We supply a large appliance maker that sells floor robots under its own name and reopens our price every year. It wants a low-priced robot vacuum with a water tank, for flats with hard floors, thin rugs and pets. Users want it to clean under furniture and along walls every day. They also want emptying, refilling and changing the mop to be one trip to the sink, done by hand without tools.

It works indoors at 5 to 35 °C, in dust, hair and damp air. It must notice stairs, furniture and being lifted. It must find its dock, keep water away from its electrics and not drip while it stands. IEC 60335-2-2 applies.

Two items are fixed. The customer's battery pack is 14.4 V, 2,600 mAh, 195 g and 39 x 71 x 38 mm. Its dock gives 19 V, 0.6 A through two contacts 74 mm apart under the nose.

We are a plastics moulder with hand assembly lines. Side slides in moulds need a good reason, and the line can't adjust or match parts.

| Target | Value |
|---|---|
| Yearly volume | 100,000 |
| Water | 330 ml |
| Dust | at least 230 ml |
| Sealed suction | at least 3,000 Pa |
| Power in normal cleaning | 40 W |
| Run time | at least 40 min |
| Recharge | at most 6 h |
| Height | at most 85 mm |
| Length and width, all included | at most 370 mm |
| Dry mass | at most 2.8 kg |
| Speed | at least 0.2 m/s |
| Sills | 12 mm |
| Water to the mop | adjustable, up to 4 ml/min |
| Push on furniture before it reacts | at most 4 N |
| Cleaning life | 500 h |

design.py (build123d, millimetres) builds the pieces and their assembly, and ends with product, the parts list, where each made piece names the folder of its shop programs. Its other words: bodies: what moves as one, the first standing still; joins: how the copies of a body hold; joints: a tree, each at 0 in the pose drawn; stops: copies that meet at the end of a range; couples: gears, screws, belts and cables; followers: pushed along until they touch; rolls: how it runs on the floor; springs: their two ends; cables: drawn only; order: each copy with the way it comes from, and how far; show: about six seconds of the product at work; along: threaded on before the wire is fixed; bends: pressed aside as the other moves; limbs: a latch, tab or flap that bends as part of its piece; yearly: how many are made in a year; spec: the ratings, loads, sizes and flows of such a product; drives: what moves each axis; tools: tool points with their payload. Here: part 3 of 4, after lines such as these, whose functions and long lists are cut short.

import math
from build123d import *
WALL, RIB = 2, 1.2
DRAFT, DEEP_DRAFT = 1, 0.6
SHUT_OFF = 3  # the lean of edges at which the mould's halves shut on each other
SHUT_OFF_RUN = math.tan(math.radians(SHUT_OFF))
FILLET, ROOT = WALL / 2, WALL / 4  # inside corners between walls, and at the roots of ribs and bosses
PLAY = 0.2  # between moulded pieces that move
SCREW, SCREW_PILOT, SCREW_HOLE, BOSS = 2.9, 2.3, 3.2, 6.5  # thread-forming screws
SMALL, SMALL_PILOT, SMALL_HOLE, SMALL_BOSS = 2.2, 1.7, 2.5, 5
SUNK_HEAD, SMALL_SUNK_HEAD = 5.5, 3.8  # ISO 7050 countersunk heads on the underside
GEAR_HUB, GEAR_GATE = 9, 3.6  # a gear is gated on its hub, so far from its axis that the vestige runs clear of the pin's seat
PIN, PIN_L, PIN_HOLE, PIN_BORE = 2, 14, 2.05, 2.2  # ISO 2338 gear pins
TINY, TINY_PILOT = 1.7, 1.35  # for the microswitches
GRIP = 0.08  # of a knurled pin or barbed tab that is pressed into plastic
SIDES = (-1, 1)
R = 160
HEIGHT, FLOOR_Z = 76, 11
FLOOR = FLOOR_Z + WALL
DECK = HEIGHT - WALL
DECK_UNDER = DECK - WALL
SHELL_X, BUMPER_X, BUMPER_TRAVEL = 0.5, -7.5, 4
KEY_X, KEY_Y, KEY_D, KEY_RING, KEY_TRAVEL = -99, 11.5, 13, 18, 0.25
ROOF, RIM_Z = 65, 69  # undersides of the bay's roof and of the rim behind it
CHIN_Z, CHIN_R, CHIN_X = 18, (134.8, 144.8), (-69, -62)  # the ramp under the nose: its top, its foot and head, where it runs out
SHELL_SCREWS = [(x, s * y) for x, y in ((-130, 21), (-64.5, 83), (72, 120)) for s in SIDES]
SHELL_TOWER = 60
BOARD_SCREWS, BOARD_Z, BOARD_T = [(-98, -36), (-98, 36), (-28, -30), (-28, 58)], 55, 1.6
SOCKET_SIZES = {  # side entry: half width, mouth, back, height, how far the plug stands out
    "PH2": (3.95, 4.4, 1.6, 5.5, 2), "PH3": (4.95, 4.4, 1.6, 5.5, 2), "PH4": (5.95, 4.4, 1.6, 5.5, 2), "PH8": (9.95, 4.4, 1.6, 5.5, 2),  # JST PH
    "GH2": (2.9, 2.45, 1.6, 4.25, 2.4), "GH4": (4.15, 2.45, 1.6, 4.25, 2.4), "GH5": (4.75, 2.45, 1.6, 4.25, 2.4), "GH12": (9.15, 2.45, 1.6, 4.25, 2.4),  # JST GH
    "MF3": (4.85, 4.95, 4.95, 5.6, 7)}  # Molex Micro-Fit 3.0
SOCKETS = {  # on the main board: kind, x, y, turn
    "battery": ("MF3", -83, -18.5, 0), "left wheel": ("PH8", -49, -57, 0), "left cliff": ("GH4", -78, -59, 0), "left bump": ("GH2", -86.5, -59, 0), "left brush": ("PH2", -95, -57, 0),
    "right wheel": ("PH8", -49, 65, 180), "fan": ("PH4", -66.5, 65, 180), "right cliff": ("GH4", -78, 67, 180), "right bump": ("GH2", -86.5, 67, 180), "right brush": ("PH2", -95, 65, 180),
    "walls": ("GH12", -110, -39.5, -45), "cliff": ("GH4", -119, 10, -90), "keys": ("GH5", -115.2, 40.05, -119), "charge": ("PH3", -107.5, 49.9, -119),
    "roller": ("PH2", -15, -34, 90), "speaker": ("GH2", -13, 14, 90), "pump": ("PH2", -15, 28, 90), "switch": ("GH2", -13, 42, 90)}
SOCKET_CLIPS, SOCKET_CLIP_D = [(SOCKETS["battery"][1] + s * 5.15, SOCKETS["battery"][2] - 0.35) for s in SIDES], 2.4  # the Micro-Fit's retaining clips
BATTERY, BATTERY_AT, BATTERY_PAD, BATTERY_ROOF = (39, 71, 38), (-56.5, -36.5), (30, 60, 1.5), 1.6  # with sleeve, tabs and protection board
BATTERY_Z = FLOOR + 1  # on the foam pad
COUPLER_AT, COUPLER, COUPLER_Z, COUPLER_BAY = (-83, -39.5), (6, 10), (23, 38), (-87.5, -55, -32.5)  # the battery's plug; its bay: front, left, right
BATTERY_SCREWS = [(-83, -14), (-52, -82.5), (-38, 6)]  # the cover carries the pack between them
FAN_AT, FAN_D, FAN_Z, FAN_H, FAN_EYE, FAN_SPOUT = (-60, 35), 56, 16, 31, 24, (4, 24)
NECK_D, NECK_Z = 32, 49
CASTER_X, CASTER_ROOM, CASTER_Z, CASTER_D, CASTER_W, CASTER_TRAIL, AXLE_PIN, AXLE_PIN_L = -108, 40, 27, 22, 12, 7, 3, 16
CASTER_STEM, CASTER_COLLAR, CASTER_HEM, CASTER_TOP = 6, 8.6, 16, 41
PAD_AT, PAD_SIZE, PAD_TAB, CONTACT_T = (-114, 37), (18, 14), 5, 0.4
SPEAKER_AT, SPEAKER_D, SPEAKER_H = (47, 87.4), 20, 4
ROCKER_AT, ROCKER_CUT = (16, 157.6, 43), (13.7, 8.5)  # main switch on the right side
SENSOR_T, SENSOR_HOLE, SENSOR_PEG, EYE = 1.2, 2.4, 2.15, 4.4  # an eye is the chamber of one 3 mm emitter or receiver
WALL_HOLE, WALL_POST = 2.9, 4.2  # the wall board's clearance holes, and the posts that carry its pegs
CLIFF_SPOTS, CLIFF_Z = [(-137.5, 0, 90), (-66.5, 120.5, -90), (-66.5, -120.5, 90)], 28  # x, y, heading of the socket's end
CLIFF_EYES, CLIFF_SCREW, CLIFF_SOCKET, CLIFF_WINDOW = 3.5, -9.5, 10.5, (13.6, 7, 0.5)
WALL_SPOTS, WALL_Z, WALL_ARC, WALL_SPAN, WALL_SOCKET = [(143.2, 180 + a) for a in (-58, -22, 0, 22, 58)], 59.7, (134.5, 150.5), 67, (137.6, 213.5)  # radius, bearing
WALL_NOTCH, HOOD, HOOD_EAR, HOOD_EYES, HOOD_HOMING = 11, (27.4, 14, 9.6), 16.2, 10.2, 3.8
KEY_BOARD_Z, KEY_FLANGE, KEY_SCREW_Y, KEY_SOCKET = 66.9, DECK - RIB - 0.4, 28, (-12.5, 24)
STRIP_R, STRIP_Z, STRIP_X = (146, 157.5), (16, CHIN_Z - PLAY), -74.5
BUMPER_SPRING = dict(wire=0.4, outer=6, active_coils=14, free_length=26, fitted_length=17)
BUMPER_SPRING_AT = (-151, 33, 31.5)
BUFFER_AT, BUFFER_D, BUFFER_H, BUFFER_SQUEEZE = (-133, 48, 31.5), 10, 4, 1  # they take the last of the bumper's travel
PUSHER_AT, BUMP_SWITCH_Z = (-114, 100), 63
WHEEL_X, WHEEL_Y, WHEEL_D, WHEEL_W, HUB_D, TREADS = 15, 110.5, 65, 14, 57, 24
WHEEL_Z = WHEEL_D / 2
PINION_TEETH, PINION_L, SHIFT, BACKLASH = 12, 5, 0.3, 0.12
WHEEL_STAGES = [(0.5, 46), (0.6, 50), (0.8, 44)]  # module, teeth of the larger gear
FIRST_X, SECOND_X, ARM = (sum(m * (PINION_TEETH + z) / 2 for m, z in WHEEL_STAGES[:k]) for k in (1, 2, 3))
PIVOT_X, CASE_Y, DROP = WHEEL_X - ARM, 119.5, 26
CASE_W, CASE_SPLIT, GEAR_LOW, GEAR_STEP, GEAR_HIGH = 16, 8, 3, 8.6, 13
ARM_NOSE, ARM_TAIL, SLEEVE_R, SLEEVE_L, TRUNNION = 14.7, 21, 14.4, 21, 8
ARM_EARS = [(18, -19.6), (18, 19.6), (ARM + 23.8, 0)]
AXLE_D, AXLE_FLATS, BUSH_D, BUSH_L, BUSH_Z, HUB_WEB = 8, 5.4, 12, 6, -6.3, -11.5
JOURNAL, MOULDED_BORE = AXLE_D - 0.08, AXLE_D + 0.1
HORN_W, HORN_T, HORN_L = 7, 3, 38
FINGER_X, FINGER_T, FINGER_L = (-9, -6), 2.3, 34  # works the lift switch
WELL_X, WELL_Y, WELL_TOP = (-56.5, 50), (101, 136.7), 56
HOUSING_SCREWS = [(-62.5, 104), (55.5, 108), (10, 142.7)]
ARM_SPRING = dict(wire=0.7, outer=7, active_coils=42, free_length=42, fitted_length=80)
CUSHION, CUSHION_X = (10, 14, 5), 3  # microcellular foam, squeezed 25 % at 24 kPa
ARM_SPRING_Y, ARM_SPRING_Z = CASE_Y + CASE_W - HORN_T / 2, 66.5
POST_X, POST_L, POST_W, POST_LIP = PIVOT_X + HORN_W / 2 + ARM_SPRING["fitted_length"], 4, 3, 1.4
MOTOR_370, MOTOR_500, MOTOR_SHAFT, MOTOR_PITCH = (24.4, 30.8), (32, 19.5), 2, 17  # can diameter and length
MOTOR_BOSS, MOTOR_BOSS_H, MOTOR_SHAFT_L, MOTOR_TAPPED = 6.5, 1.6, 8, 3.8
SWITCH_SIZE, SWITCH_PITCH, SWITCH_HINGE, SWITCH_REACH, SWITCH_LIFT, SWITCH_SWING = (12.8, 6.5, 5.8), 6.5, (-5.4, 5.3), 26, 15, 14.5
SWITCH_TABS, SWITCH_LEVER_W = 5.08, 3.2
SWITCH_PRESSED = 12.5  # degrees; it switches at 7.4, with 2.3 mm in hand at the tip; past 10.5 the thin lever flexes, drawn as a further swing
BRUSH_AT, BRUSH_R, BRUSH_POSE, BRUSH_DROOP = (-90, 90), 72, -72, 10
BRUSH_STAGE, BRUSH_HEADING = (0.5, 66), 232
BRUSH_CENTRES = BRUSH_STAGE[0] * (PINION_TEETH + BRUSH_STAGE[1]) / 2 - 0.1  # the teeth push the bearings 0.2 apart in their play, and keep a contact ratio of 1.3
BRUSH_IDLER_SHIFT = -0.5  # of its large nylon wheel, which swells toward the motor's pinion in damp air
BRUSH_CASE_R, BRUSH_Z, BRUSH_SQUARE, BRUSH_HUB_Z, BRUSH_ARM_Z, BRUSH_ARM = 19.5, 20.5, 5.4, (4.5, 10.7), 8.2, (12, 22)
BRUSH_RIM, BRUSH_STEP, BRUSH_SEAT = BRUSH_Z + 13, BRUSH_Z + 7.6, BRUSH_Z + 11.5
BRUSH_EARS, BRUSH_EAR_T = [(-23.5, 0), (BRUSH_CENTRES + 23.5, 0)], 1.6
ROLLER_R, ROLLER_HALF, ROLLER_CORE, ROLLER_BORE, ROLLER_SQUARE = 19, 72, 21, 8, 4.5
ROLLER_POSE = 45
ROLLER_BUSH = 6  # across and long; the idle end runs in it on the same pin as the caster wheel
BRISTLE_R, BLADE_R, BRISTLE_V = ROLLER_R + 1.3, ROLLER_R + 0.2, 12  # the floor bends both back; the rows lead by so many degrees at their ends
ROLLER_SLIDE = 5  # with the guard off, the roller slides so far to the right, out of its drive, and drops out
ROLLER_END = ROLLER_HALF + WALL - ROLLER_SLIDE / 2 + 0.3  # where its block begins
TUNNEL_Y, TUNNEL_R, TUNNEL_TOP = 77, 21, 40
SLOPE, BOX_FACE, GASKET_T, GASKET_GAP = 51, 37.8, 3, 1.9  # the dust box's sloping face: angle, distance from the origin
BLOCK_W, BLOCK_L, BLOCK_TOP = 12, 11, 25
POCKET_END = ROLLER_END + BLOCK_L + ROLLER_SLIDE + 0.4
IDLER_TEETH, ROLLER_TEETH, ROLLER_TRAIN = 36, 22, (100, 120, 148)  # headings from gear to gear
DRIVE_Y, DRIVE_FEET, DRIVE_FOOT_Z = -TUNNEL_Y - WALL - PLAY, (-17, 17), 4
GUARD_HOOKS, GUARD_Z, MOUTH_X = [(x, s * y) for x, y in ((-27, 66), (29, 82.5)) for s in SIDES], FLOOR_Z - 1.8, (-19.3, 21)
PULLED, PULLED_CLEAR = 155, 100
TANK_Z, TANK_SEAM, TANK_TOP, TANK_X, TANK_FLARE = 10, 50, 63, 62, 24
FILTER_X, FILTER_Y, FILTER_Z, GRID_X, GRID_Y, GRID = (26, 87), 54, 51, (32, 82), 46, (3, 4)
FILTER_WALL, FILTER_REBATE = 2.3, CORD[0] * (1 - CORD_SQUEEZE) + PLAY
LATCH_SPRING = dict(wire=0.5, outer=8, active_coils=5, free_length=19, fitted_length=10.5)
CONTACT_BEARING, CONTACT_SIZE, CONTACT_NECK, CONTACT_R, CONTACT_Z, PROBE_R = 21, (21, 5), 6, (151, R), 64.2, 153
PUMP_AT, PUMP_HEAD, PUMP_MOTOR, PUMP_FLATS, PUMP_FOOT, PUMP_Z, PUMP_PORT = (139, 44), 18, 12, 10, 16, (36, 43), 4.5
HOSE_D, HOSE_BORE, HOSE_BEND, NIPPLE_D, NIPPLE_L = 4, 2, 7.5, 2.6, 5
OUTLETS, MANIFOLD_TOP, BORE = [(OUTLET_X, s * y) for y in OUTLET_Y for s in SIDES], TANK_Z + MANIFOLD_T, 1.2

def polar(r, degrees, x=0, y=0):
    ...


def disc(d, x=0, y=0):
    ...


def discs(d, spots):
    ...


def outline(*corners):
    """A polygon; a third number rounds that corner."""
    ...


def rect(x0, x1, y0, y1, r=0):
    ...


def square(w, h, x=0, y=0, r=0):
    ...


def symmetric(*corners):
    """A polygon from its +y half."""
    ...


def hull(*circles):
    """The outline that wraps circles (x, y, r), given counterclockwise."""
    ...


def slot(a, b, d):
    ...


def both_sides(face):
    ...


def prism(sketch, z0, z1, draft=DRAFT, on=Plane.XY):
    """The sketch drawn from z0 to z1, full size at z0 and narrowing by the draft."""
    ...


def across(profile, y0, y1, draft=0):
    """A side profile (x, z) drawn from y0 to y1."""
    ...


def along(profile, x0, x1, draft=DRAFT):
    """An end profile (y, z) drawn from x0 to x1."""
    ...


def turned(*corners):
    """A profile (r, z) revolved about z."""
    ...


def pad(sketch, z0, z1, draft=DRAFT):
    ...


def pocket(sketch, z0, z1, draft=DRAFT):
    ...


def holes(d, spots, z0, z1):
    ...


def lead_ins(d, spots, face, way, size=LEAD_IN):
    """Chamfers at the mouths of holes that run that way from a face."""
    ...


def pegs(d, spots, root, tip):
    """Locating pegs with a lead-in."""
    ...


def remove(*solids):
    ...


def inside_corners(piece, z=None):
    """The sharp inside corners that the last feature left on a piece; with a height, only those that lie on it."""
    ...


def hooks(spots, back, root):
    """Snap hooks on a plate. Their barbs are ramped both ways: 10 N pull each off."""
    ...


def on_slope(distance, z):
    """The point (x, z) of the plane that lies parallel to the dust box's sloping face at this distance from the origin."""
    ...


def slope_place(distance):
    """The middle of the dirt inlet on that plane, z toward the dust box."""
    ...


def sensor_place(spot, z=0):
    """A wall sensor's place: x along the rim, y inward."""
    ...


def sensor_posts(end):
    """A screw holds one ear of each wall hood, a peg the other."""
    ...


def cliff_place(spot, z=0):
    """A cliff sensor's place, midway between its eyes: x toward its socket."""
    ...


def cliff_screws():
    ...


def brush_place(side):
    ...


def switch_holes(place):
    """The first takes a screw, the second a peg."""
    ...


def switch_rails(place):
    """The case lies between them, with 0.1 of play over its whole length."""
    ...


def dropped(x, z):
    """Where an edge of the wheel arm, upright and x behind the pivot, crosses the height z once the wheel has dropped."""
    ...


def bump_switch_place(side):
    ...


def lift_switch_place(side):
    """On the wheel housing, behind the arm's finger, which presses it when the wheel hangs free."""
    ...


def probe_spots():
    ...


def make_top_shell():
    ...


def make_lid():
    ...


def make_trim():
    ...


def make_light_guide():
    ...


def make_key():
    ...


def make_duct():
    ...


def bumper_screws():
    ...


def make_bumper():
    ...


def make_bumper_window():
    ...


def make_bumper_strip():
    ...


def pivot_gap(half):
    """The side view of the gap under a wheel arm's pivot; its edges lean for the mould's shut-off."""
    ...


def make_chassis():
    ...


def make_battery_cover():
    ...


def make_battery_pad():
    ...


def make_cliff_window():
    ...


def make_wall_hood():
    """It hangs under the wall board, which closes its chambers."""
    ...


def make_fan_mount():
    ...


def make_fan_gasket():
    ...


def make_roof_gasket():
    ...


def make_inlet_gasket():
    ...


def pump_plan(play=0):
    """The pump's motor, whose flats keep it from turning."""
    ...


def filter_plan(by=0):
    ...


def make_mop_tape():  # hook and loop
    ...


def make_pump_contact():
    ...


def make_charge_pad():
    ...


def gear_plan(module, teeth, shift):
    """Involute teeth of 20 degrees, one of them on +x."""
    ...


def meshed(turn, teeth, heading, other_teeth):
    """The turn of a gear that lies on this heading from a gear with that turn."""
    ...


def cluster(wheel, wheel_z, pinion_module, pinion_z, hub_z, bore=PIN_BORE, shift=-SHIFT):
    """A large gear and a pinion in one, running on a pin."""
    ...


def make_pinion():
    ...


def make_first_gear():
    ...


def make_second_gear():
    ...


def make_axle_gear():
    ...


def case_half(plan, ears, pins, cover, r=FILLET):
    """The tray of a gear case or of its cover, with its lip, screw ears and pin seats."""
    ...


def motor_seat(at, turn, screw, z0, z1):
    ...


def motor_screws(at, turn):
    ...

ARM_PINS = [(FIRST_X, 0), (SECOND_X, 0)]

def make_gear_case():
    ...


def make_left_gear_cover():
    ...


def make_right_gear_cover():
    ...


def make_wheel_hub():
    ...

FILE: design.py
def make_tyre():
    middle = WHEEL_Y - CASE_Y
    with BuildPart() as tyre:
        for side in SIDES:  # two rows of staggered blocks
            blocks = [outline((0, 0), polar(WHEEL_D, 360 * (k + (side > 0) / 2 - 0.32) / TREADS), polar(WHEEL_D, 360 * (k + (side > 0) / 2 + 0.32) / TREADS)) & (disc(WHEEL_D) - disc(HUB_D + 1)) for k in range(TREADS)]
            pad(disc(WHEEL_D - 3.4) + blocks, middle, middle + side * WHEEL_W / 2)
        for end in SIDES:
            pocket(disc(HUB_D), HUB_WEB - WALL, middle + end * WHEEL_W / 2)
    return tyre.part


def pivot_notches(side):
    """The open-bottomed bearings of the wheel arm in the housing's two walls."""
    def notch(r, y):
        through = prism(square(2 * R, 7.4, 0, side * y), FLOOR, WELL_TOP, SHUT_OFF)
        return (across(disc(2 * r, PIVOT_X, WHEEL_Z) + pivot_gap(r), -R, R) & through).solid()
    return Part([notch(SLEEVE_R, WELL_Y[0] - 1), notch(TRUNNION / 2 + 0.15, WELL_Y[1] + 1)])


def post_blade(side):
    """The steel that rises through the housing's roof to form the lip of the spring's post."""
    back, low, top = POST_X + POST_L, WELL_TOP - FILLET, ARM_SPRING_Z + 1
    run = (top - low) * SHUT_OFF_RUN
    return prism(rect(back - run, back + POST_LIP + run, *sorted(side * (ARM_SPRING_Y + s * (POST_W / 2 - 0.05 + run)) for s in SIDES)), low, top, SHUT_OFF)


def wheel_housing(side):
    roof, finger_y, back = WELL_TOP + WALL, CASE_Y + CASE_SPLIT, POST_X + POST_L
    post = outline((POST_X - 5, roof), (back + POST_LIP, roof), (back + POST_LIP, ARM_SPRING_Z + 3), (POST_X + PLAY, ARM_SPRING_Z + 3), (POST_X, roof + 4))
    pilot, peg = switch_holes(lift_switch_place(1))
    (x0, x1), (y0, y1) = WELL_X, WELL_Y
    well = lambda by: outline((x0 - by, y0 - by, 3 + by), (x1 + by, y0 - by, 3 + by), (x1 + by, y1 + by, 1.3 + by), (x0 - by, y1 + by, 3 + by))  # tighter under the spring's post
    arch = lambda by: across(disc(WHEEL_D + 3.6 + 2 * by, WHEEL_X, WHEEL_Z), 0, R)
    band = lambda by: rect(WHEEL_X - 30, WHEEL_X + 30, WELL_Y[0] + 0.5 - by, CASE_Y + 0.2 + by)
    with BuildPart() as housing:
        pad(well(WALL), FLOOR, roof, DEEP_DRAFT)
        add(prism(band(WALL), roof, DECK, DEEP_DRAFT) & arch(WALL))
        for x, y in HOUSING_SCREWS:
            wall = well(1).outer_wire().closest_points(Vertex(x, y, 0))[0]
            pad(disc(BOSS, x, y) + slot((x, y), (wall.X, wall.Y), WALL), FLOOR, FLOOR + 10)
        pocket(well(0), FLOOR, WELL_TOP, DEEP_DRAFT)
        fillet(inside_corners(housing), 0.8)
        hood = (prism(band(0), WELL_TOP - WALL, DECK, DEEP_DRAFT) & arch(0)).solid()
        remove(hood.fillet(0.8, hood.edges().filter_by(GeomType.LINE, reverse=True)), pivot_notches(1))
        holes(SCREW_PILOT, HOUSING_SCREWS, FLOOR, FLOOR + 8.6)
        # the robot's weight rests on a rib over the axle; the end of the horn's slot stops the dropped arm
        pad(rect(WHEEL_X - 1, WHEEL_X + 1, CASE_Y + 0.7, WELL_Y[1] + 0.5), WELL_TOP, WHEEL_Z + ARM_TAIL)
        pocket(rect(PIVOT_X - HORN_W / 2 - 0.5, dropped(HORN_W / 2, roof), ARM_SPRING_Y - HORN_T / 2 - 0.5, ARM_SPRING_Y + HORN_T / 2 + 0.5), WELL_TOP - FILLET, roof, 0)
        pocket(rect(PIVOT_X + FINGER_X[0] - 0.7, dropped(FINGER_X[1], roof) + 1, finger_y - 0.7, finger_y + FINGER_T + 0.7), WELL_TOP, roof, 0)
        # the spring's post, on a rib; peg, rails and boss of the lift switch
        add(across(post, 0, R) & prism(square(20, POST_W, POST_X, ARM_SPRING_Y), roof, DECK, DEEP_DRAFT))
        pad(rect(POST_X - 16, back - 1, ARM_SPRING_Y - 0.8, ARM_SPRING_Y + 0.8), WELL_TOP, WELL_TOP - 4)
        remove(post_blade(1))
        pegs(1.9, [peg], roof, roof + 3)
        pad(switch_rails(lift_switch_place(1)), roof, roof + 1)
        pad(disc(4, *pilot), WELL_TOP, WELL_TOP - 3)
        holes(TINY_PILOT, [pilot], roof, WELL_TOP - 3)
        if side < 0:
            mirror(about=Plane.XZ, mode=Mode.REPLACE)
    return housing.part


def make_left_wheel_housing():
    return wheel_housing(-1)


def make_right_wheel_housing():
    return wheel_housing(1)


def cushion_plan():
    return square(*CUSHION[:2], r=2)


def make_arm_cushion():
    with BuildPart() as cushion:
        pad(cushion_plan(), 0, CUSHION[2], 0)
    return cushion.part


def spring(outer, wire, fitted_length, **_):
    with BuildPart() as coil:
        pad(disc(outer) - disc(outer - 2 * wire), 0, fitted_length, 0)
    return coil.part


def make_arm_spring():
    return spring(**ARM_SPRING)


def make_bumper_spring():
    return spring(**BUMPER_SPRING)


def make_latch_spring():
    return spring(**LATCH_SPRING)


# ---------------------------------------------------------------- caster
def caster_pin_hole():
    return across(disc(AXLE_PIN - GRIP, CASTER_TRAIL, CASTER_D / 2), -CASTER_W / 2 - 3, CASTER_W / 2 + 4)


def make_caster_fork():
    """It bears on a small greased collar and a long stem, so that the wheel's trail can swing it."""
    top, cheek = CASTER_Z - 0.8, CASTER_W / 2 + 0.4
    with BuildPart() as fork:
        pad(disc(CASTER_ROOM - 1.6), CASTER_HEM, top)
        pocket(disc(CASTER_ROOM - 4.6), CASTER_HEM, top - WALL)
        cheeks = prism(both_sides(rect(CASTER_TRAIL - 5, CASTER_TRAIL + 5, cheek - 0.1, cheek + 2.1)), top - WALL, CASTER_D / 2 - 4, DEEP_DRAFT)
        add(cheeks.solids())
        pad(disc(CASTER_COLLAR), top, CASTER_Z)
        pad(disc(CASTER_STEM), CASTER_Z, CASTER_TOP + 0.3, DEEP_DRAFT)
        pocket(disc(SCREW_HOLE), top - WALL, CASTER_TOP - 9)
        holes(SCREW_PILOT, [(0, 0)], CASTER_TOP + 1, CASTER_TOP - 9)
        remove(caster_pin_hole())
    return fork.part


def make_caster_wheel():
    r, w = CASTER_D / 2, CASTER_W / 2
    with BuildPart() as wheel:
        add(turned((0, -w), (r - 0.8, -w, 1.5), (r, 0), (r - 0.8, w, 1.5), (0, w)))
        for side in SIDES:
            pocket(disc(CASTER_D - 6) - disc(AXLE_PIN + 3.6), side * w, side * 1)
        holes(AXLE_PIN + PLAY, [(0, 0)], -w, w)
    return wheel.part


# ---------------------------------------------------------------- side brushes
def brush_plan(by):
    return disc(2 * (BRUSH_CASE_R + by)) + disc(2 * (BRUSH_CASE_R + by), BRUSH_CENTRES)


def brush_ears():
    return Sketch([slot(ear, (ear[0] - math.copysign(3, ear[0]), 0), BOSS + 0.5) for ear in BRUSH_EARS])


def make_brush_case():
    """Its sleeve, which reaches down through the chassis, is the brush's bearing: one and a half diameters long, and drafted like the shaft."""
    floor, pin = BRUSH_Z + WALL, [(BRUSH_CENTRES, 0)]
    with BuildPart() as case:
        pad(brush_plan(0), BRUSH_RIM, BRUSH_Z)
        pad(brush_ears(), BRUSH_RIM, BRUSH_RIM - BRUSH_EAR_T)
        pad(disc(AXLE_D + 4.3), BRUSH_Z, FLOOR_Z, DEEP_DRAFT)
        pocket(brush_plan(-1.6), BRUSH_RIM, floor)
        pad(Sketch([disc(AXLE_D + 3), disc(4.6, BRUSH_CENTRES)]), floor, floor + 0.4)
        pocket(disc(MOULDED_BORE), floor + 0.6, FLOOR_Z, DEEP_DRAFT)
        holes(PIN_HOLE, pin, floor + 1, BRUSH_Z + 0.95)
        lead_ins(MOULDED_BORE, [(0, 0)], floor + 0.4, -1, 0.3)
        lead_ins(PIN_HOLE, pin, floor + 0.4, -1, 0.3)
        holes(SCREW_HOLE, BRUSH_EARS, BRUSH_RIM, BRUSH_Z)
    return case.part


def make_brush_lid():
    top, pin = BRUSH_RIM + WALL, [(BRUSH_CENTRES, 0)]
    with BuildPart() as lid:
        pad(brush_plan(0) + brush_ears().faces(), BRUSH_RIM, top)
        pad(brush_plan(-1.7) - brush_plan(-2.8), BRUSH_RIM, BRUSH_RIM - 1, 0)
        pad(disc(4.6, BRUSH_CENTRES), top, top + 1.2)
        pad(disc(4.6, BRUSH_CENTRES), BRUSH_RIM, BRUSH_SEAT)
        holes(PIN_HOLE, pin, BRUSH_SEAT, BRUSH_Z + 1.05 + PIN_L)
        lead_ins(PIN_HOLE, pin, BRUSH_SEAT, 1)
        holes(SCREW_HOLE, BRUSH_EARS, BRUSH_RIM, top)
        motor_seat((0, 0), 90, 2.5, BRUSH_RIM, top)
    return lid.part


def make_brush_idler():
    return cluster(BRUSH_STAGE, (BRUSH_STEP, BRUSH_STEP + 3), BRUSH_STAGE[0], (BRUSH_Z + WALL + 0.6, BRUSH_STEP), (BRUSH_STEP + 3, BRUSH_SEAT - PLAY), PIN + 0.1, BRUSH_IDLER_SHIFT)


def make_brush_gear():
    low, drive = BRUSH_Z + WALL + 0.6, BRUSH_HUB_Z[1]
    with BuildPart() as gear:
        pad(gear_plan(*BRUSH_STAGE, -SHIFT), low, low + 3.4, 0)
        pad(disc(JOURNAL), low, drive, DEEP_DRAFT)
        pad(square(BRUSH_SQUARE, BRUSH_SQUARE, r=0.5), drive, drive - 3, 0)
        pocket(disc(4), low + 3.4, drive + 6)
        holes(SCREW_PILOT, [(0, 0)], 0, BRUSH_RIM)
    return gear.part


def arm_plane():
    """z runs out along one arm of a side brush."""
    droop = math.radians(BRUSH_DROOP)
    return Plane((0, 0, BRUSH_ARM_Z), x_dir=(0, 1, 0), z_dir=(math.cos(droop), 0, -math.sin(droop)))


def make_tuft(free=False):
    """Free, it is straight and ends 5 below the floor, which bends its last 25 mm flat."""
    root, neck = BRUSH_ARM[0], BRUSH_ARM[1] + 1
    oval = lambda plane, w, h: plane * Face(Wire.make_ellipse(w, h))
    on_floor = lambda r, z: Plane((r, 0, z), x_dir=(0, 1, 0), z_dir=(1, 0, 0))
    bent = [oval(on_floor(r, z), w, h) for r, z, w, h in ((38, 2, 2, 1.1), (50, 1, 2.6, 1), (BRUSH_R, 0.8, 3.6, 0.8))]
    with BuildPart() as tuft:
        add(prism(disc(2.4), root, neck, 0, arm_plane()))
        loft([oval(arm_plane().offset(neck), 1.2, 1.2), *([oval(arm_plane().offset(BRUSH_R), 3.6, 0.8)] if free else bent)], ruled=True)
    return tuft.part


def make_brush_hub():
    (low, top), (root, reach) = BRUSH_HUB_Z, BRUSH_ARM
    crown = BRUSH_ARM_Z - 10 * math.tan(math.radians(BRUSH_DROOP))
    with BuildPart() as hub:
        add(turned((0, low), (9.5, low, 1), (10, crown + 0.1), (9.5, top, 1), (0, top)))
        with PolarLocations(0, 3):
            add(prism(disc(4.8), 8.4, reach, DRAFT, arm_plane()))
            remove(prism(disc(2.4), root, reach + 1, 0, arm_plane()))
        pocket(square(BRUSH_SQUARE + 0.05, BRUSH_SQUARE + 0.05, r=0.5), top, top - 3, 0)
        pocket(disc(6.4), low, top - 4.5)
        holes(SCREW_HOLE, [(0, 0)], low, top)
    return hub.part


# ---------------------------------------------------------------- roller; built along z
def roller_root(play=0):
    """The T by which a blade or bristle strip sits in the core, on +x."""
    r = ROLLER_CORE / 2
    return symmetric((r - 4 - play, 2.4 + play), (r - 2 + play, 2.4 + play), (r - 2 + play, 1 + play), (r + 1, 1 + play))


def roller_core_plan():
    r = ROLLER_CORE / 2
    octagon = outline(*(polar(r / math.cos(math.pi / 8), 22.5 + 45 * k) for k in range(8)))
    return octagon - [Rot(0, 0, 90 * k) * roller_root(0.05) for k in range(4)] - square(ROLLER_BORE, ROLLER_BORE)


def make_roller_core():
    with BuildPart() as core:
        pad(roller_core_plan(), -ROLLER_HALF, ROLLER_HALF, 0)
    return core.part


def blade_plan():
    r = ROLLER_CORE / 2
    return roller_root() + symmetric((r + 1, 1), (BLADE_R, 0.5))


def make_roller_blade():
    with BuildPart() as blade:
        pad(blade_plan(), -ROLLER_HALF, ROLLER_HALF, 0)
    return blade.part


def make_bristle_strip():
    """Its tufts are set in a V: they meet the floor one after another, and carry the dirt toward the inlet."""
    r, count = ROLLER_CORE / 2, 25
    with BuildPart() as strip:
        pad(roller_root(), -ROLLER_HALF, ROLLER_HALF, 0)
        for k in range(count):
            z = ROLLER_HALF * (2 * k + 1 - count) / count
            lead = BRISTLE_V * (2 * abs(z) / ROLLER_HALF - 1)
            pad(outline((r + 1, -1), polar(BRISTLE_R, lead - 3), polar(BRISTLE_R, lead + 3), (r + 1, 1)), z - 2.2, z + 2.2, 0)
    return strip.part


def roller_cap():
    """A flange, and the square plug that the core's bore takes."""
    pad(disc(ROLLER_CORE + 3), 0, WALL)
    pad(square(ROLLER_BORE - 0.1, ROLLER_BORE - 0.1), 0, -8, 0)


def make_roller_drive_cap():
    with BuildPart() as cap:
        roller_cap()
        pocket(square(ROLLER_BORE - 3.2, ROLLER_BORE - 3.2), -8, 0)
        pad(square(ROLLER_SQUARE - 0.1, ROLLER_SQUARE - 0.1, r=0.6), WALL, WALL + ROLLER_SLIDE + 2.4, DEEP_DRAFT)
        holes(1.8, [(0, 0)], 0, WALL + 4)
    return cap.part


def make_roller_idle_cap():
    with BuildPart() as cap:
        roller_cap()
        holes(AXLE_PIN - GRIP, [(0, 0)], WALL, WALL - AXLE_PIN_L / 2)  # for the knurled pin
        lead_ins(AXLE_PIN - GRIP, [(0, 0)], WALL, -1)
    return cap.part


def make_roller_block():
    low, high, seat = FLOOR_Z - ROLLER_R, BLOCK_TOP - ROLLER_R, ROLLER_BUSH - 0.09
    with BuildPart() as block:
        pad(rect(-BLOCK_W / 2, BLOCK_W / 2, low, high, 1), 0, BLOCK_L, DEEP_DRAFT)
        pocket(rect(1.4 - BLOCK_W / 2, BLOCK_W / 2 - 1.4, low + 1.4, -ROLLER_BUSH / 2 - 1.8), BLOCK_L, WALL)
        holes(seat, [(0, 0)], BLOCK_L, BLOCK_L - ROLLER_BUSH)
        lead_ins(seat, [(0, 0)], BLOCK_L, -1)
        pocket(disc(ROLLER_BUSH - 1), BLOCK_L - ROLLER_BUSH, WALL)
    return block.part


def roller_train():
    """Centres of roller gear, idler, first gear and motor."""
    fine, coarse = WHEEL_STAGES[0], WHEEL_STAGES[1][0]
    steps = coarse * (ROLLER_TEETH + IDLER_TEETH) / 2, coarse * (IDLER_TEETH + PINION_TEETH) / 2, fine[0] * (fine[1] + PINION_TEETH) / 2
    centres = [(0, 0)]
    for step, heading in zip(steps, ROLLER_TRAIN):
        centres.append(polar(step, heading, *centres[-1]))
    return centres


def drive_plan(by):
    return hull(*((*centre, r + by) for centre, r in zip(roller_train(), (10, 13.9, 14.5, 14))))


def drive_ears():
    _, idler, first, motor = roller_train()
    return [polar(16.8, -12, *idler), polar(17.4, 42, *first), polar(16.9, 172, *motor)]


def drive_foot_holes():
    return Part([across(disc(SCREW_PILOT, x, DRIVE_FOOT_Z), FLOOR - ROLLER_R - 1, FLOOR - ROLLER_R + 8.6).solid() for x in DRIVE_FEET])


def make_roller_case():
    centres, sole = roller_train(), FLOOR - ROLLER_R
    with BuildPart() as case:
        case_half(drive_plan, drive_ears(), centres[1:3], cover=False, r=ROOT)  # the motor's screws lie close to the wall
        feet = Sketch([square(BOSS, 11, x, sole + 4.5) + rect(*sorted((x, x / 3)), sole + 3.5, sole + 5.5) for x in DRIVE_FEET])
        pad(Sketch((feet - drive_plan(-1.5)).faces()), CASE_SPLIT, 0, DEEP_DRAFT)
        pocket(Sketch([rect(x - BOSS, x + BOSS, sole - 2, sole) for x in DRIVE_FEET]), 0, CASE_SPLIT, 0)
        remove(drive_foot_holes())
        pad(disc(12), WALL, 5)
        pocket(disc(9.25), 0, 5, DEEP_DRAFT)
        motor_seat(centres[3], ROLLER_TRAIN[2] + 90, 3, 0, WALL)
    return case.part


def make_roller_case_cover():
    with BuildPart() as cover:
        case_half(drive_plan, drive_ears(), roller_train()[1:3], cover=True)
        pad(disc(9), CASE_W - WALL, GEAR_HIGH - 0.8)
        holes(6.2, [(0, 0)], GEAR_STEP, CASE_W - 1)
    return cover.part


def make_roller_idler():
    with BuildPart() as gear:
        pad(gear_plan(WHEEL_STAGES[1][0], IDLER_TEETH, -SHIFT), GEAR_STEP, GEAR_HIGH - 1, 0)
        pad(disc(4.4), GEAR_STEP, GEAR_LOW)
        pad(disc(GEAR_HUB), GEAR_HIGH - 1, GEAR_HIGH, 0)
        holes(PIN_BORE, [(0, 0)], 0, CASE_W)
    return gear.part

def make_roller_gear():
    with BuildPart() as gear:
        pad(gear_plan(WHEEL_STAGES[1][0], ROLLER_TEETH, SHIFT), GEAR_STEP, GEAR_HIGH - 1, 0)
        pad(disc(9), GEAR_STEP, PLAY, 0)
        pad(disc(10.6), GEAR_STEP, 5 + PLAY)
        pad(disc(6), GEAR_HIGH - 1, CASE_W - 1.6, 0)  # it ends short of its bore's floor by the height of the gate's vestige
        pocket(square(ROLLER_SQUARE, ROLLER_SQUARE, r=0.6), 0, ROLLER_SLIDE + 0.3, 0)
        holes(3.2, [(0, 0)], 0, CASE_W)
    return gear.part


def make_roller_guard():
    """A finger in its mouth pulls it off."""
    (x, y), front, stop = GUARD_HOOKS[2], -32, ROLLER_END + BLOCK_L + PLAY
    plan = rect(front, 35, -TUNNEL_Y - 1.5, POCKET_END + WALL, 3) + rect(x - 6, 35, y - 4.5, -TUNNEL_Y + 9, 2)
    with BuildPart() as guard:
        pad(plan, FLOOR_Z, GUARD_Z)
        remove(across(outline((front, GUARD_Z), (front + 3, GUARD_Z), (front, FLOOR_Z - 0.6)), -R, R))  # it rides over sills
        pocket(rect(*MOUTH_X, PLAY - TUNNEL_Y, ROLLER_END + PLAY, 2), GUARD_Z, FLOOR_Z, 0)
        add(along(outline((stop, FLOOR_Z), (stop + 2.2, FLOOR_Z), (stop + 2.1, FLOOR_Z + 7), (stop + 1.1, FLOOR_Z + 7), (stop + 0.05, FLOOR_Z + 4)), -4, 4, 0))  # keeps the roller in its drive
        hooks(GUARD_HOOKS, GUARD_Z, FLOOR_Z)
    return guard.part


def scraper_plan():
    """It grips the guard's rear bar. Its lip lies on the floor behind the roller and folds back at a sill; its leaf leads on up to the inlet."""
    x, low, top, t = MOUTH_X[1], GUARD_Z, FLOOR_Z, 1.1
    sill = on_slope(BOX_FACE - GASKET_GAP - WALL - 0.1, 18)
    lip = (x - t, low - 0.6), (12.3, 0.6), (12.9, 0.1), (x + 0.2, low - t)
    jaws = (x + 4, low - t), (x + 4, low), (x, low), (x, top), (x + 4, top), (x + 4, top + t)
    leaf = (x + 0.8, top + t), sill, (sill[0] - 0.6, sill[1] + 0.7), (x - t, top + t)
    return outline(*lip, *jaws, *leaf)


def make_scraper():
    with BuildPart() as scraper:
        pad(scraper_plan(), -ROLLER_HALF, ROLLER_HALF, 0)
    return scraper.part


# ---------------------------------------------------------------- circuit boards
def main_board_plan():
    """The fan's neck passes through it, and so does the battery's lead."""
    edge = outline((-122.5, -32), (-102.5, -52, 2), (-102.5, -62.5), (-37.5, -62.5), (-37.5, -42, 2), (-9.5, -42), (-9.5, 70.5), (-102.3, 70.5), (-122.5, 34))
    _, x, y, _ = SOCKETS["battery"]
    return edge - disc(NECK_D + 3, *FAN_AT) - rect(x - 7, x + 7, y - 26, y - 5.5, 2) - discs(SOCKET_CLIP_D, SOCKET_CLIPS)


def board(plan, thickness, d, spots):
    with BuildPart() as pcb:
        pad(plan, 0, thickness, 0)
        holes(d, spots, 0, thickness)
    return pcb.part


def make_main_board():
    return board(main_board_plan(), BOARD_T, SCREW_HOLE, BOARD_SCREWS)


def make_key_board():
    x, y = KEY_SOCKET
    return board(square(16, 2 * KEY_SCREW_Y + 8) + rect(x - 3.5, 0, y - 8, KEY_SCREW_Y + 4), SENSOR_T, SENSOR_HOLE, [(0, s * KEY_SCREW_Y) for s in SIDES])


def make_cliff_board():
    return board(rect(CLIFF_SCREW - 3, CLIFF_SOCKET + 3.5, -5, 5) - disc(1.7), SENSOR_T, SENSOR_HOLE, [(CLIFF_SCREW, 0)])


def make_wall_board():
    """One arc carries all five wall sensors and the homing receivers; it is notched for the two front towers. The middle peg alone locates it."""
    sector = outline((0, 0), *(polar(2 * R, 180 + a) for a in (-WALL_SPAN, 0, WALL_SPAN)))
    plan = ((disc(2 * WALL_ARC[1]) - disc(2 * WALL_ARC[0])) & sector) - discs(WALL_NOTCH, SHELL_SCREWS[:2])
    posts = sensor_posts(1)
    middle = posts.pop(len(posts) // 2)
    return board(plan - disc(SENSOR_HOLE, *middle), SENSOR_T, WALL_HOLE, sensor_posts(-1) + posts)


# ---------------------------------------------------------------- bought parts
def screw(d, length, head, high, point):
    """A pan head screw with a cross recess; the head bears on z = 0."""
    with BuildPart() as part:
        add(turned((0, -length), (d / 2 - point * 0.45, -length), (d / 2, point - length), (d / 2, 0), (head / 2, 0), (head / 2, high / 2), (head / 3, high), (0, high)))
        pocket(square(0.55 * head, 0.6) + square(0.6, 0.55 * head), high, high / 2, 0)
    return part.part


def sunk_screw(d, length, head, point):
    """A countersunk screw with a cross recess; the top of its head lies on z = 0."""
    with BuildPart() as part:
        add(turned((0, -length), (d / 2 - point * 0.45, -length), (d / 2, point - length), (d / 2, (d - head) / 2), (head / 2, 0), (0, 0)))
        pocket(square(0.55 * head, 0.6) + square(0.6, 0.55 * head), 0, -0.2 * head, 0)
    return part.part


def rod(d, length, bore=0):
    with BuildPart() as part:
        pad(disc(d) - disc(bore) if bore else disc(d), 0, length, 0)
        chamfer(part.edges().filter_by(GeomType.CIRCLE), min(0.2, length / 5))
    return part.part


def motor_can(d, length, thread, encoder=False):
    with BuildPart() as can:
        pad(disc(d), 0, -length, 0)
        fillet(can.faces().sort_by(Axis.Z)[-1].edges(), 0.8)
        pad(disc(MOTOR_BOSS), 0, MOTOR_BOSS_H, 0)
        pad(both_sides(square(2.4, 0.5, 0, 0.36 * d)), -length, -length - 2.5, 0)  # terminals
        if encoder:  # the Hall sensor's board stands on them, with its socket
            pad(disc(d - 1) - disc(6), -length - 1.5, -length - 2.7, 0)
            pad(Sketch([square(4, 1.5, 0, 8), square(3.6, 10, -8.6, 0)]), -length - 2.7, -length - 6.5, 0)
        holes(MOTOR_SHAFT + 0.04, [(0, 0)], MOTOR_BOSS_H, -length if encoder else -6)
        holes(thread, motor_screws((0, 0), 0), 0, -MOTOR_TAPPED)
    return can.part


def motor_shaft(length=0):
    """With a length, it runs through the can and carries the encoder's magnet."""
    with BuildPart() as shaft:
        pad(disc(MOTOR_SHAFT), MOTOR_SHAFT_L, -length - 6, 0)
        chamfer(shaft.faces().sort_by(Axis.Z)[-1].edges(), 0.3)
        if length:
            pad(disc(12), -length - 3.5, -length - 6, 0)
    return shaft.part


def make_fan_casing():
    spout = rect(*FAN_SPOUT, 0, FAN_D / 2 + 4)
    with BuildPart() as casing:
        pad(disc(FAN_D), 0, FAN_H, 0)
        pad(spout, 15, FAN_H, 0)
        pocket(disc(FAN_D - 3) + rect(FAN_SPOUT[0] + 1.5, FAN_SPOUT[1] - 1.5, 0, FAN_D), 16.5, FAN_H - 1.5, 0)
        holes(FAN_EYE, [(0, 0)], FAN_H, FAN_H - 2)
        holes(3.04, [(0, 0)], 17, 4)
    return casing.part


def make_fan_impeller():
    with BuildPart() as impeller:
        pad(disc(3), 4, 21, 0)
        pad(disc(FAN_D - 10), 17.5, 18.7, 0)
        with PolarLocations(0, 9):
            pad(slot((9, 0), (17, 13), 1), 18.7, FAN_H - 3, 0)
    return impeller.part


def make_battery():
    x, y, z = BATTERY
    with BuildPart() as pack:  # four 18650 cells in a shrink sleeve
        add(across(square(x, z, 0, z / 2, 9), -y / 2, y / 2))
        fillet(pack.faces().filter_by(Plane.XZ).edges(), 1.5)
    return pack.part


def make_coupler():
    """The harness's panel socket, with the battery's plug in it from below."""
    (w, d), (low, seat) = COUPLER, COUPLER_Z
    top = seat + WALL + 0.1
    with BuildPart() as coupler:
        pad(square(w, d), low, top + 4, 0)
        pad(square(w + 1.6, d + 2), seat - 1.5, seat, 0)
        add(along(outline((-d / 2 - 0.5, top), (d / 2 + 0.5, top), (d / 2, top + 3), (-d / 2, top + 3)), -1.5, 1.5, 0))  # snap wedges
    return coupler.part


def make_switch_case():
    length, high, thick = SWITCH_SIZE
    with BuildPart() as case:
        pad(rect(-length / 2, length / 2, -1.5, high - 1.5, 0.4), 0, thick, 0)
        pad(Sketch([square(0.5, 3.5, x, -3.25) for x in (-SWITCH_TABS, 0, SWITCH_TABS)]), thick / 2 - 0.6, thick / 2 + 0.6, 0)
        holes(2, [(s * SWITCH_PITCH / 2, 0) for s in SIDES], 0, thick)
        holes(1.3, [SWITCH_HINGE], thick / 2 - 1.7, thick / 2 + 1.7)
    return case.part


def make_switch_lever():
    """Built about its hinge, lying along x."""
    with BuildPart() as lever:
        pad(disc(1.2) + rect(0, SWITCH_REACH, -0.15, 0.15), (SWITCH_SIZE[2] - SWITCH_LEVER_W) / 2, (SWITCH_SIZE[2] + SWITCH_LEVER_W) / 2, 0)
    return lever.part


def make_key_switch():
    with BuildPart() as body:
        pad(square(6, 6), 0, 3.5, 0)
        pad(both_sides(square(9, 0.7, 0, 2.25)), 0, 0.3, 0)
        holes(3.7, [(0, 0)], 3.5, 2.2)
    return body.part


def make_rocker_housing():
    x, y = ROCKER_CUT[0] - 0.4, ROCKER_CUT[1] - 0.2
    with BuildPart() as housing:
        pad(square(15, 10.5, r=1), 0, 1.5, 0)
        pad(square(x, y), 0, -10.5, 0)
        add([across(outline((s * x / 2, -1.2), (s * (x / 2 + 0.7), -2.6), (s * x / 2, -6.8)), -1.8, 1.8).solid() for s in SIDES])  # snap wedges
        pad(Sketch([square(0.8, 2.8, tab, 0) for tab in (0, 5)]), -10.5, -16.5, 0)
        pocket(square(x - 2, y - 1.5), 1.5, -4, 0)
        remove(across(disc(1.3, 0, 0.75), -3.85, 3.85))
    return housing.part


def make_rocker():
    with BuildPart() as rocker:
        add(across(disc(10.9) & outline((0, 1), (5.5, 2.1), (5.5, -2), (-5.5, -2), (-5.5, 2.1)), -3.25, 3.25))
        add(across(disc(1.2), -3.8, 3.8))
    return rocker.part


def make_speaker():
    r = SPEAKER_D / 2
    with BuildPart() as speaker:
        add(turned((r - 1.5, 0), (r, 0), (r, 1.2), (r - 2, 2.4), (5, 2.4), (5, SPEAKER_H), (0, SPEAKER_H), (0, 1.6), (r - 1.5, 0.6)))
    return speaker.part


def make_probe_barrel():
    with BuildPart() as barrel:
        pad(disc(3.5), ROOF + 0.5, DECK_UNDER, 0)
        holes(2.44, [(0, 0)], ROOF, DECK_UNDER - 2)
    return barrel.part


def make_probe_tip():
    low = CONTACT_Z - 0.7
    with BuildPart() as tip:
        add(turned((0, low), (1.2, low, 1.15), (1.2, low + 5), (0, low + 5)))
    return tip.part


def make_pump_body():
    low, top = PUMP_Z
    ports = [(0, s * PUMP_PORT) for s in SIDES]
    with BuildPart() as pump:
        pad(pump_plan(), PUMP_FOOT, low, 0)
        pad(disc(PUMP_HEAD), low, top, 0)
        pad(discs(NIPPLE_D, ports), top, top + NIPPLE_L, 0)
        holes(PUMP_HEAD - 4, [(0, 0)], low + 1, top - 1.5)
        holes(BORE, ports, top + NIPPLE_L, top - 2)
        holes(3.04, [(0, 0)], low + 1, low - 5)
    return pump.part


def make_pump_rotor():
    low, top = PUMP_Z
    with BuildPart() as rotor:
        pad(disc(3), low - 5, top - 2, 0)
        pad(disc(9), low + 1.3, low + 2.3, 0)
        pad(discs(3.4, [polar(3.4, 120 * k) for k in range(3)]), low + 2.3, top - 2, 0)  # rollers
    return rotor.part


def hose(span):
    """From a pump port over to the tank's nipple, so far along x."""
    top = PUMP_Z[1] + NIPPLE_L + HOSE_BEND
    with BuildPart() as part:
        with BuildLine(Plane.XZ):
            FilletPolyline((0, PUMP_Z[1]), (0, top), (span, top), (span, MANIFOLD_TOP + WALL + 0.3), radius=HOSE_BEND)
        with BuildSketch(Plane.XY.offset(PUMP_Z[1])):
            Circle(HOSE_D / 2)
            Circle(HOSE_BORE / 2, mode=Mode.SUBTRACT)
        sweep()
    return part.part


def make_air_valve():
    under = TANK_TOP - WALL
    with BuildPart() as valve:
        add(turned((0.6, TANK_TOP + 0.4), (3, TANK_TOP + 0.4), (3, TANK_TOP), (2, TANK_TOP), (2, under), (2.3, under - 0.3), (0.6, under - 4)))
    return valve.part


def make_filter_pack():
    with BuildPart() as pack:
        pad(filter_plan(-FILTER_WALL - PLAY), FILTER_Z, TANK_TOP - 1.2, 0)
    return pack.part


def socket(half, mouth, back, high, plug):
    """A socket with its plug in; the wires leave toward -y."""
    with BuildPart() as part:
        pad(rect(-half, half, -mouth, back), 0, high, 0)
        pad(rect(1 - half, half - 1, -mouth - plug, -mouth), 0.5, high - 0.5, 0)
    return part.part


# ---------------------------------------------------------------- places
HERE, FLIP, OUT = Location(), Rot(180, 0, 0), Pos(PULLED, 0, 0)
ROLLER_PLACE = Plane((0, 0, ROLLER_R), x_dir=(1, 0, 0), z_dir=(0, -1, 0)).location
ROLLER_MIDDLE, DRIVE_PLACE = Pos(0, -ROLLER_SLIDE / 2, 0) * ROLLER_PLACE, Pos(0, DRIVE_Y, 0) * ROLLER_PLACE
BRUSH_ROLL = ROLLER_MIDDLE * Rot(0, 0, ROLLER_POSE)
KEY_BOARD_PLACE, WALL_BOARD_PLACE = Pos(KEY_X, 0, KEY_BOARD_Z - SENSOR_T), Pos(0, 0, WALL_Z) * FLIP
KEY_SOCKET_PLACE = Pos(KEY_X, 0, KEY_BOARD_Z) * Pos(*KEY_SOCKET) * Rot(0, 0, -90)
WALL_SOCKET_PLACE = sensor_place(WALL_SOCKET, WALL_Z - SENSOR_T) * FLIP
CLIFF_SOCKET_PLACES = [cliff_place(spot, CLIFF_Z + SENSOR_T) * Pos(CLIFF_SOCKET, 0) * Rot(0, 0, 90) for spot in CLIFF_SPOTS]
ROCKER_PLACE = Plane(ROCKER_AT, x_dir=(1, 0, 0), z_dir=(0, 1, 0)).location


def at(spot, z=0, turn=0):
    return Pos(*spot, z) * Rot(0, 0, turn)


def arm_place(side):
    return Plane((PIVOT_X, side * CASE_Y, WHEEL_Z), x_dir=(1, 0, 0), z_dir=(0, side, 0)).location


def lever_place(switch, slope=SWITCH_LIFT):
    return switch * at(SWITCH_HINGE, 0, slope)


def socket_place(name):
    _, x, y, turn = SOCKETS[name]
    return at((x, y), BOARD_Z + BOARD_T, turn)


def sockets_of(kind):
    return [socket_place(name) for name in SOCKETS if SOCKETS[name][0] == kind]


def hose_to(nipple, side):
    port = Vector(PUMP_AT[0], PUMP_AT[1] + side * PUMP_PORT)
    run = Vector(nipple) - port
    return Pos(port) * Rot(0, 0, math.degrees(math.atan2(run.Y, run.X))) * hose(run.length)


def brush_hub_place(side):
    return at((BRUSH_AT[0], side * BRUSH_AT[1]), 0, -side * BRUSH_POSE)


def brush_turns(side):
    """How idler and pinion stand, so that their teeth mesh with the brush's gear."""
    idler = meshed(-side * (BRUSH_POSE + BRUSH_HEADING), BRUSH_STAGE[1], 0, PINION_TEETH)
    return idler, meshed(idler, BRUSH_STAGE[1], 180, PINION_TEETH)


SECOND_TURN = meshed(0, WHEEL_STAGES[2][1], 180, PINION_TEETH)
FIRST_TURN = meshed(SECOND_TURN, WHEEL_STAGES[1][1], 180, PINION_TEETH)
PINION_TURN = meshed(FIRST_TURN, WHEEL_STAGES[0][1], 180, PINION_TEETH)
_, IDLER_AT, ROLLER_FIRST_AT, ROLLER_MOTOR_AT = roller_train()
IDLER_TURN = meshed(ROLLER_POSE, ROLLER_TEETH, ROLLER_TRAIN[0], IDLER_TEETH)
ROLLER_FIRST_TURN = meshed(IDLER_TURN, IDLER_TEETH, ROLLER_TRAIN[1], PINION_TEETH)
AXLE_PINION_TURN = meshed(ROLLER_FIRST_TURN, WHEEL_STAGES[0][1], ROLLER_TRAIN[2], PINION_TEETH)
BRUSH_TOP = BRUSH_RIM + WALL
BUMP_SLOPE = math.degrees(math.asin(math.sin(math.radians(SWITCH_LIFT - SWITCH_PRESSED)) + BUMPER_TRAVEL / SWITCH_REACH))  # at rest, the lever leans on the bumper

if __name__ == "__main__":
    long_screw, switch_screw = screw(SCREW, 9.5, 5.5, 2.4, 2.3), screw(TINY, 10, 3.2, 1.4, 1.4)
    small_screw, case_screw = screw(SMALL, 6.5, 4.2, 1.8, 1.8), screw(SMALL, 9.5, 4.2, 1.8, 1.8)
    sunk, small_sunk = sunk_screw(SCREW, 9.5, SUNK_HEAD, 2.3), sunk_screw(SMALL, 6.5, SMALL_SUNK_HEAD, 1.8)
    m3, m2_5 = screw(3, 5, 5.6, 2.4, 0.4), screw(2.5, 5, 5, 2.1, 0.4)
    pin, pinion, first_gear, second_gear, axle_gear = rod(PIN, PIN_L), make_pinion(), make_first_gear(), make_second_gear(), make_axle_gear()
    gear_case, hub, tyre, bush, arm_spring = make_gear_case(), make_wheel_hub(), make_tyre(), rod(BUSH_D, BUSH_L, AXLE_D), make_arm_spring()
    wheel_motor, wheel_shaft, brush_motor, short_shaft = motor_can(*MOTOR_370, 3, encoder=True), motor_shaft(MOTOR_370[1]), motor_can(*MOTOR_500, 2.5), motor_shaft()
    brush_case, brush_lid, brush_idler, brush_gear, brush_hub, tuft = make_brush_case(), make_brush_lid(), make_brush_idler(), make_brush_gear(), make_brush_hub(), make_tuft()
    blade, bristles, switch, lever, key, key_switch = make_roller_blade(), make_bristle_strip(), make_switch_case(), make_switch_lever(), make_key(), make_key_switch()
    cliff_board, cliff_window, hood, buffer, cushion = make_cliff_board(), make_cliff_window(), make_wall_hood(), rod(BUFFER_D, BUFFER_H), make_arm_cushion()
    charge_pad, contact, tape, axle_pin = make_charge_pad(), make_pump_contact(), make_mop_tape(), rod(AXLE_PIN, AXLE_PIN_L)
    barrel, probe_tip, bumper_spring, plunger = make_probe_barrel(), make_probe_tip(), make_bumper_spring(), rod(3.5, 1.85)
    sockets = {kind: socket(*sizes) for kind, sizes in SOCKET_SIZES.items()}
    lying_x = Rot(0, 90, 0)
    assembly = Compound(children=[
        HERE * make_chassis(),  # Chassis-1
        HERE * make_top_shell(),  # Top shell-1
        *[at(spot, SHELL_TOWER - WALL) * FLIP * long_screw for spot in SHELL_SCREWS],  # Shell screw
        HERE * make_lid(),  # Lid-1
        HERE * make_trim(),  # Trim-1
        HERE * make_light_guide(),  # Light guide-1
        *[Pos(KEY_X, s * KEY_Y) * key for s in SIDES],  # Key
        KEY_BOARD_PLACE * make_key_board(),  # Key board-1
        *[Pos(KEY_X, s * KEY_Y, KEY_BOARD_Z) * key_switch for s in SIDES],  # Key switch
        *[Pos(KEY_X, s * KEY_Y, KEY_BOARD_Z + 2.2 + KEY_TRAVEL) * plunger for s in SIDES],  # Key plunger
        *[Pos(KEY_X, s * KEY_SCREW_Y, KEY_BOARD_Z - SENSOR_T) * FLIP * small_screw for s in SIDES],  # Key board screw
        HERE * make_duct(),  # Duct-1
        Pos(0, 0, ROOF - GASKET_T) * make_roof_gasket(),  # Roof gasket-1
        slope_place(BOX_FACE - GASKET_GAP) * make_inlet_gasket(),  # Inlet gasket-1
        at(FAN_AT) * make_fan_mount(),  # Fan mount-1
        at(FAN_AT, FAN_Z) * make_fan_casing(),  # Fan casing-1
        at(FAN_AT, FAN_Z) * make_fan_impeller(),  # Fan impeller-1
        at(FAN_AT, FAN_Z + FAN_H) * make_fan_gasket(),  # Fan gasket-1
        at(BATTERY_AT, BATTERY_Z) * make_battery(),  # Battery-1
        at(BATTERY_AT, FLOOR) * make_battery_pad(),  # Battery pad-1
        at(COUPLER_AT) * make_coupler(),  # Battery plug-1
        HERE * make_battery_cover(),  # Battery cover-1
        *[at(spot, FLOOR_Z) * FLIP * sunk for spot in BATTERY_SCREWS],  # Battery screw
        Pos(0, 0, BOARD_Z) * make_main_board(),  # Main board-1
        *[at(spot, BOARD_Z + BOARD_T) * long_screw for spot in BOARD_SCREWS],  # Board screw
        *[place * sockets["PH2"] for place in sockets_of("PH2")],  # Two-way socket
        *[place * sockets["PH3"] for place in sockets_of("PH3")],  # Three-way socket
        *[place * sockets["PH4"] for place in sockets_of("PH4")],  # Four-way socket
        *[place * sockets["PH8"] for place in sockets_of("PH8")],  # Eight-way socket
        *[place * sockets["MF3"] for place in sockets_of("MF3")],  # Battery socket
        *[place * sockets["GH2"] for place in sockets_of("GH2")],  # Switch socket
        *[place * sockets["GH4"] for place in (*sockets_of("GH4"), *CLIFF_SOCKET_PLACES)],  # Sensor socket
        *[place * sockets["GH5"] for place in (*sockets_of("GH5"), KEY_SOCKET_PLACE)],  # Keypad socket
        *[place * sockets["GH12"] for place in (*sockets_of("GH12"), WALL_SOCKET_PLACE)],  # Wall socket
        *[cliff_place(spot, CLIFF_Z) * cliff_board for spot in CLIFF_SPOTS],  # Cliff board
        *[cliff_place(spot, CHIN_Z - CLIFF_WINDOW[2]) * cliff_window for spot in CLIFF_SPOTS],  # Cliff window
        *[at(spot, CLIFF_Z + SENSOR_T) * small_screw for spot in cliff_screws()],  # Cliff screw
        WALL_BOARD_PLACE * make_wall_board(),  # Wall board-1
        *[sensor_place(spot, WALL_Z - SENSOR_T) * hood for spot in WALL_SPOTS],  # Wall hood
        *[at(spot, WALL_Z - SENSOR_T - WALL) * FLIP * case_screw for spot in sensor_posts(-1)],  # Wall screw
        *[Pos(PAD_AT[0], s * PAD_AT[1], FLOOR_Z - CONTACT_T) * FLIP * charge_pad for s in SIDES],  # Charge pad
        at(SPEAKER_AT, FLOOR) * make_speaker(),  # Speaker-1
        ROCKER_PLACE * make_rocker_housing(),  # Main switch-1
        ROCKER_PLACE * Pos(0, 0, 0.75) * Rot(0, 11, 0) * make_rocker(),  # Rocker-1
        *[at(spot) * barrel for spot in probe_spots()],  # Contact barrel
        *[at(spot) * probe_tip for spot in probe_spots()],  # Contact tip
        # bumper
        HERE * make_bumper(),  # Bumper-1
        HERE * make_bumper_window(),  # Bumper window-1
        HERE * make_bumper_strip(),  # Bumper strip-1
        *[at(spot, STRIP_Z[0]) * FLIP * small_sunk for spot in bumper_screws()],  # Strip screw
        *[Pos(BUFFER_AT[0] - BUFFER_H, s * BUFFER_AT[1], BUFFER_AT[2]) * lying_x * buffer for s in SIDES],  # Buffer
        *[Pos(BUMPER_SPRING_AT[0], s * BUMPER_SPRING_AT[1], BUMPER_SPRING_AT[2]) * lying_x * bumper_spring for s in SIDES],  # Bumper spring
        *[bump_switch_place(s) * switch for s in SIDES],  # Bump switch
        *[lever_place(bump_switch_place(s), BUMP_SLOPE) * lever for s in SIDES],  # Bump lever
        *[at(switch_holes(bump_switch_place(s))[0], BUMP_SWITCH_Z) * FLIP * switch_screw for s in SIDES],  # Switch screw
        # wheel modules
        HERE * make_left_wheel_housing(),  # Left wheel housing-1
        HERE * make_right_wheel_housing(),  # Right wheel housing-1
        *[Pos(x, s * y, FLOOR_Z) * FLIP * sunk for s in SIDES for x, y in HOUSING_SCREWS],  # Housing screw
        *[arm_place(s) * gear_case for s in SIDES],  # Gear case
        arm_place(-1) * make_left_gear_cover(),  # Left gear cover-1
        arm_place(1) * make_right_gear_cover(),  # Right gear cover-1
        *[arm_place(s) * at(ear, CASE_SPLIT + 2.5) * case_screw for s in SIDES for ear in ARM_EARS],  # Case screw
        *[arm_place(s) * Rot(0, 0, s * 90) * wheel_motor for s in SIDES],  # Wheel motor
        *[arm_place(s) * wheel_shaft for s in SIDES],  # Wheel motor shaft
        *[arm_place(s) * at(spot, WALL) * m3 for s in SIDES for spot in motor_screws((0, 0), 90)],  # Motor screw
        *[arm_place(s) * at((0, 0), GEAR_LOW, PINION_TURN) * pinion for s in SIDES],  # Pinion
        *[arm_place(s) * at(spot, 1) * pin for s in SIDES for spot in ARM_PINS],  # Gear pin
        *[arm_place(s) * at(ARM_PINS[0], 0, FIRST_TURN) * first_gear for s in SIDES],  # First gear
        *[arm_place(s) * at(ARM_PINS[1], 0, SECOND_TURN) * second_gear for s in SIDES],  # Second gear
        *[arm_place(s) * Pos(ARM, 0) * axle_gear for s in SIDES],  # Axle gear
        *[arm_place(s) * Pos(ARM, 0, BUSH_Z) * bush for s in SIDES],  # Axle bush
        *[arm_place(s) * Pos(ARM, 0) * hub for s in SIDES],  # Wheel hub
        *[arm_place(s) * Pos(ARM, 0) * tyre for s in SIDES],  # Tyre
        *[arm_place(s) * Pos(ARM, 0, HUB_WEB - WALL) * FLIP * long_screw for s in SIDES],  # Wheel screw
        *[Pos(PIVOT_X + HORN_W / 2, s * ARM_SPRING_Y, ARM_SPRING_Z) * lying_x * arm_spring for s in SIDES],  # Arm spring
        *[Pos(CUSHION_X, s * (CASE_Y + CASE_SPLIT), WELL_TOP - CUSHION[2]) * cushion for s in SIDES],  # Arm cushion
        *[lift_switch_place(s) * switch for s in SIDES],  # Lift switch
        *[lever_place(lift_switch_place(s)) * lever for s in SIDES],  # Lift lever
        *[at(switch_holes(lift_switch_place(s))[0], WELL_TOP + WALL + SWITCH_SIZE[2]) * switch_screw for s in SIDES],  # Switch screw
        # caster
        Pos(CASTER_X, 0) * make_caster_fork(),  # Caster fork-1
        Pos(CASTER_X + CASTER_TRAIL, 0, CASTER_D / 2) * Rot(90, 0, 0) * make_caster_wheel(),  # Caster wheel-1
        Pos(CASTER_X + CASTER_TRAIL, AXLE_PIN_L / 2, CASTER_D / 2) * Rot(90, 0, 0) * axle_pin,  # Caster pin-1
        Pos(CASTER_X, 0, CASTER_TOP + 0.3) * rod(9, 0.8, SCREW_HOLE),  # Caster washer-1
        Pos(CASTER_X, 0, CASTER_TOP + 1.1) * long_screw,  # Caster screw-1
        # side brushes
        *[brush_place(s) * brush_case for s in SIDES],  # Brush case
        *[brush_place(s) * brush_lid for s in SIDES],  # Brush lid
        *[brush_place(s) * at(ear, BRUSH_TOP) * long_screw for s in SIDES for ear in BRUSH_EARS],  # Brush case screw
        *[brush_place(s) * at((0, 0), BRUSH_TOP, 90) * FLIP * brush_motor for s in SIDES],  # Brush motor
        *[brush_place(s) * Pos(0, 0, BRUSH_TOP) * FLIP * short_shaft for s in SIDES],  # Brush motor shaft
        *[brush_place(s) * at(spot, BRUSH_RIM) * FLIP * m2_5 for s in SIDES for spot in motor_screws((0, 0), 90)],  # Brush motor screw
        *[brush_place(s) * at((0, 0), BRUSH_TOP - MOTOR_SHAFT_L, brush_turns(s)[1]) * pinion for s in SIDES],  # Pinion
        *[brush_place(s) * Pos(BRUSH_CENTRES, 0, BRUSH_Z + 1) * pin for s in SIDES],  # Gear pin
        *[brush_place(s) * at((BRUSH_CENTRES, 0), 0, brush_turns(s)[0]) * brush_idler for s in SIDES],  # Brush idler
        *[brush_hub_place(s) * brush_gear for s in SIDES],  # Brush gear
        *[brush_hub_place(s) * brush_hub for s in SIDES],  # Brush hub
        *[brush_hub_place(s) * Rot(0, 0, 120 * k) * tuft for s in SIDES for k in range(3)],  # Tuft
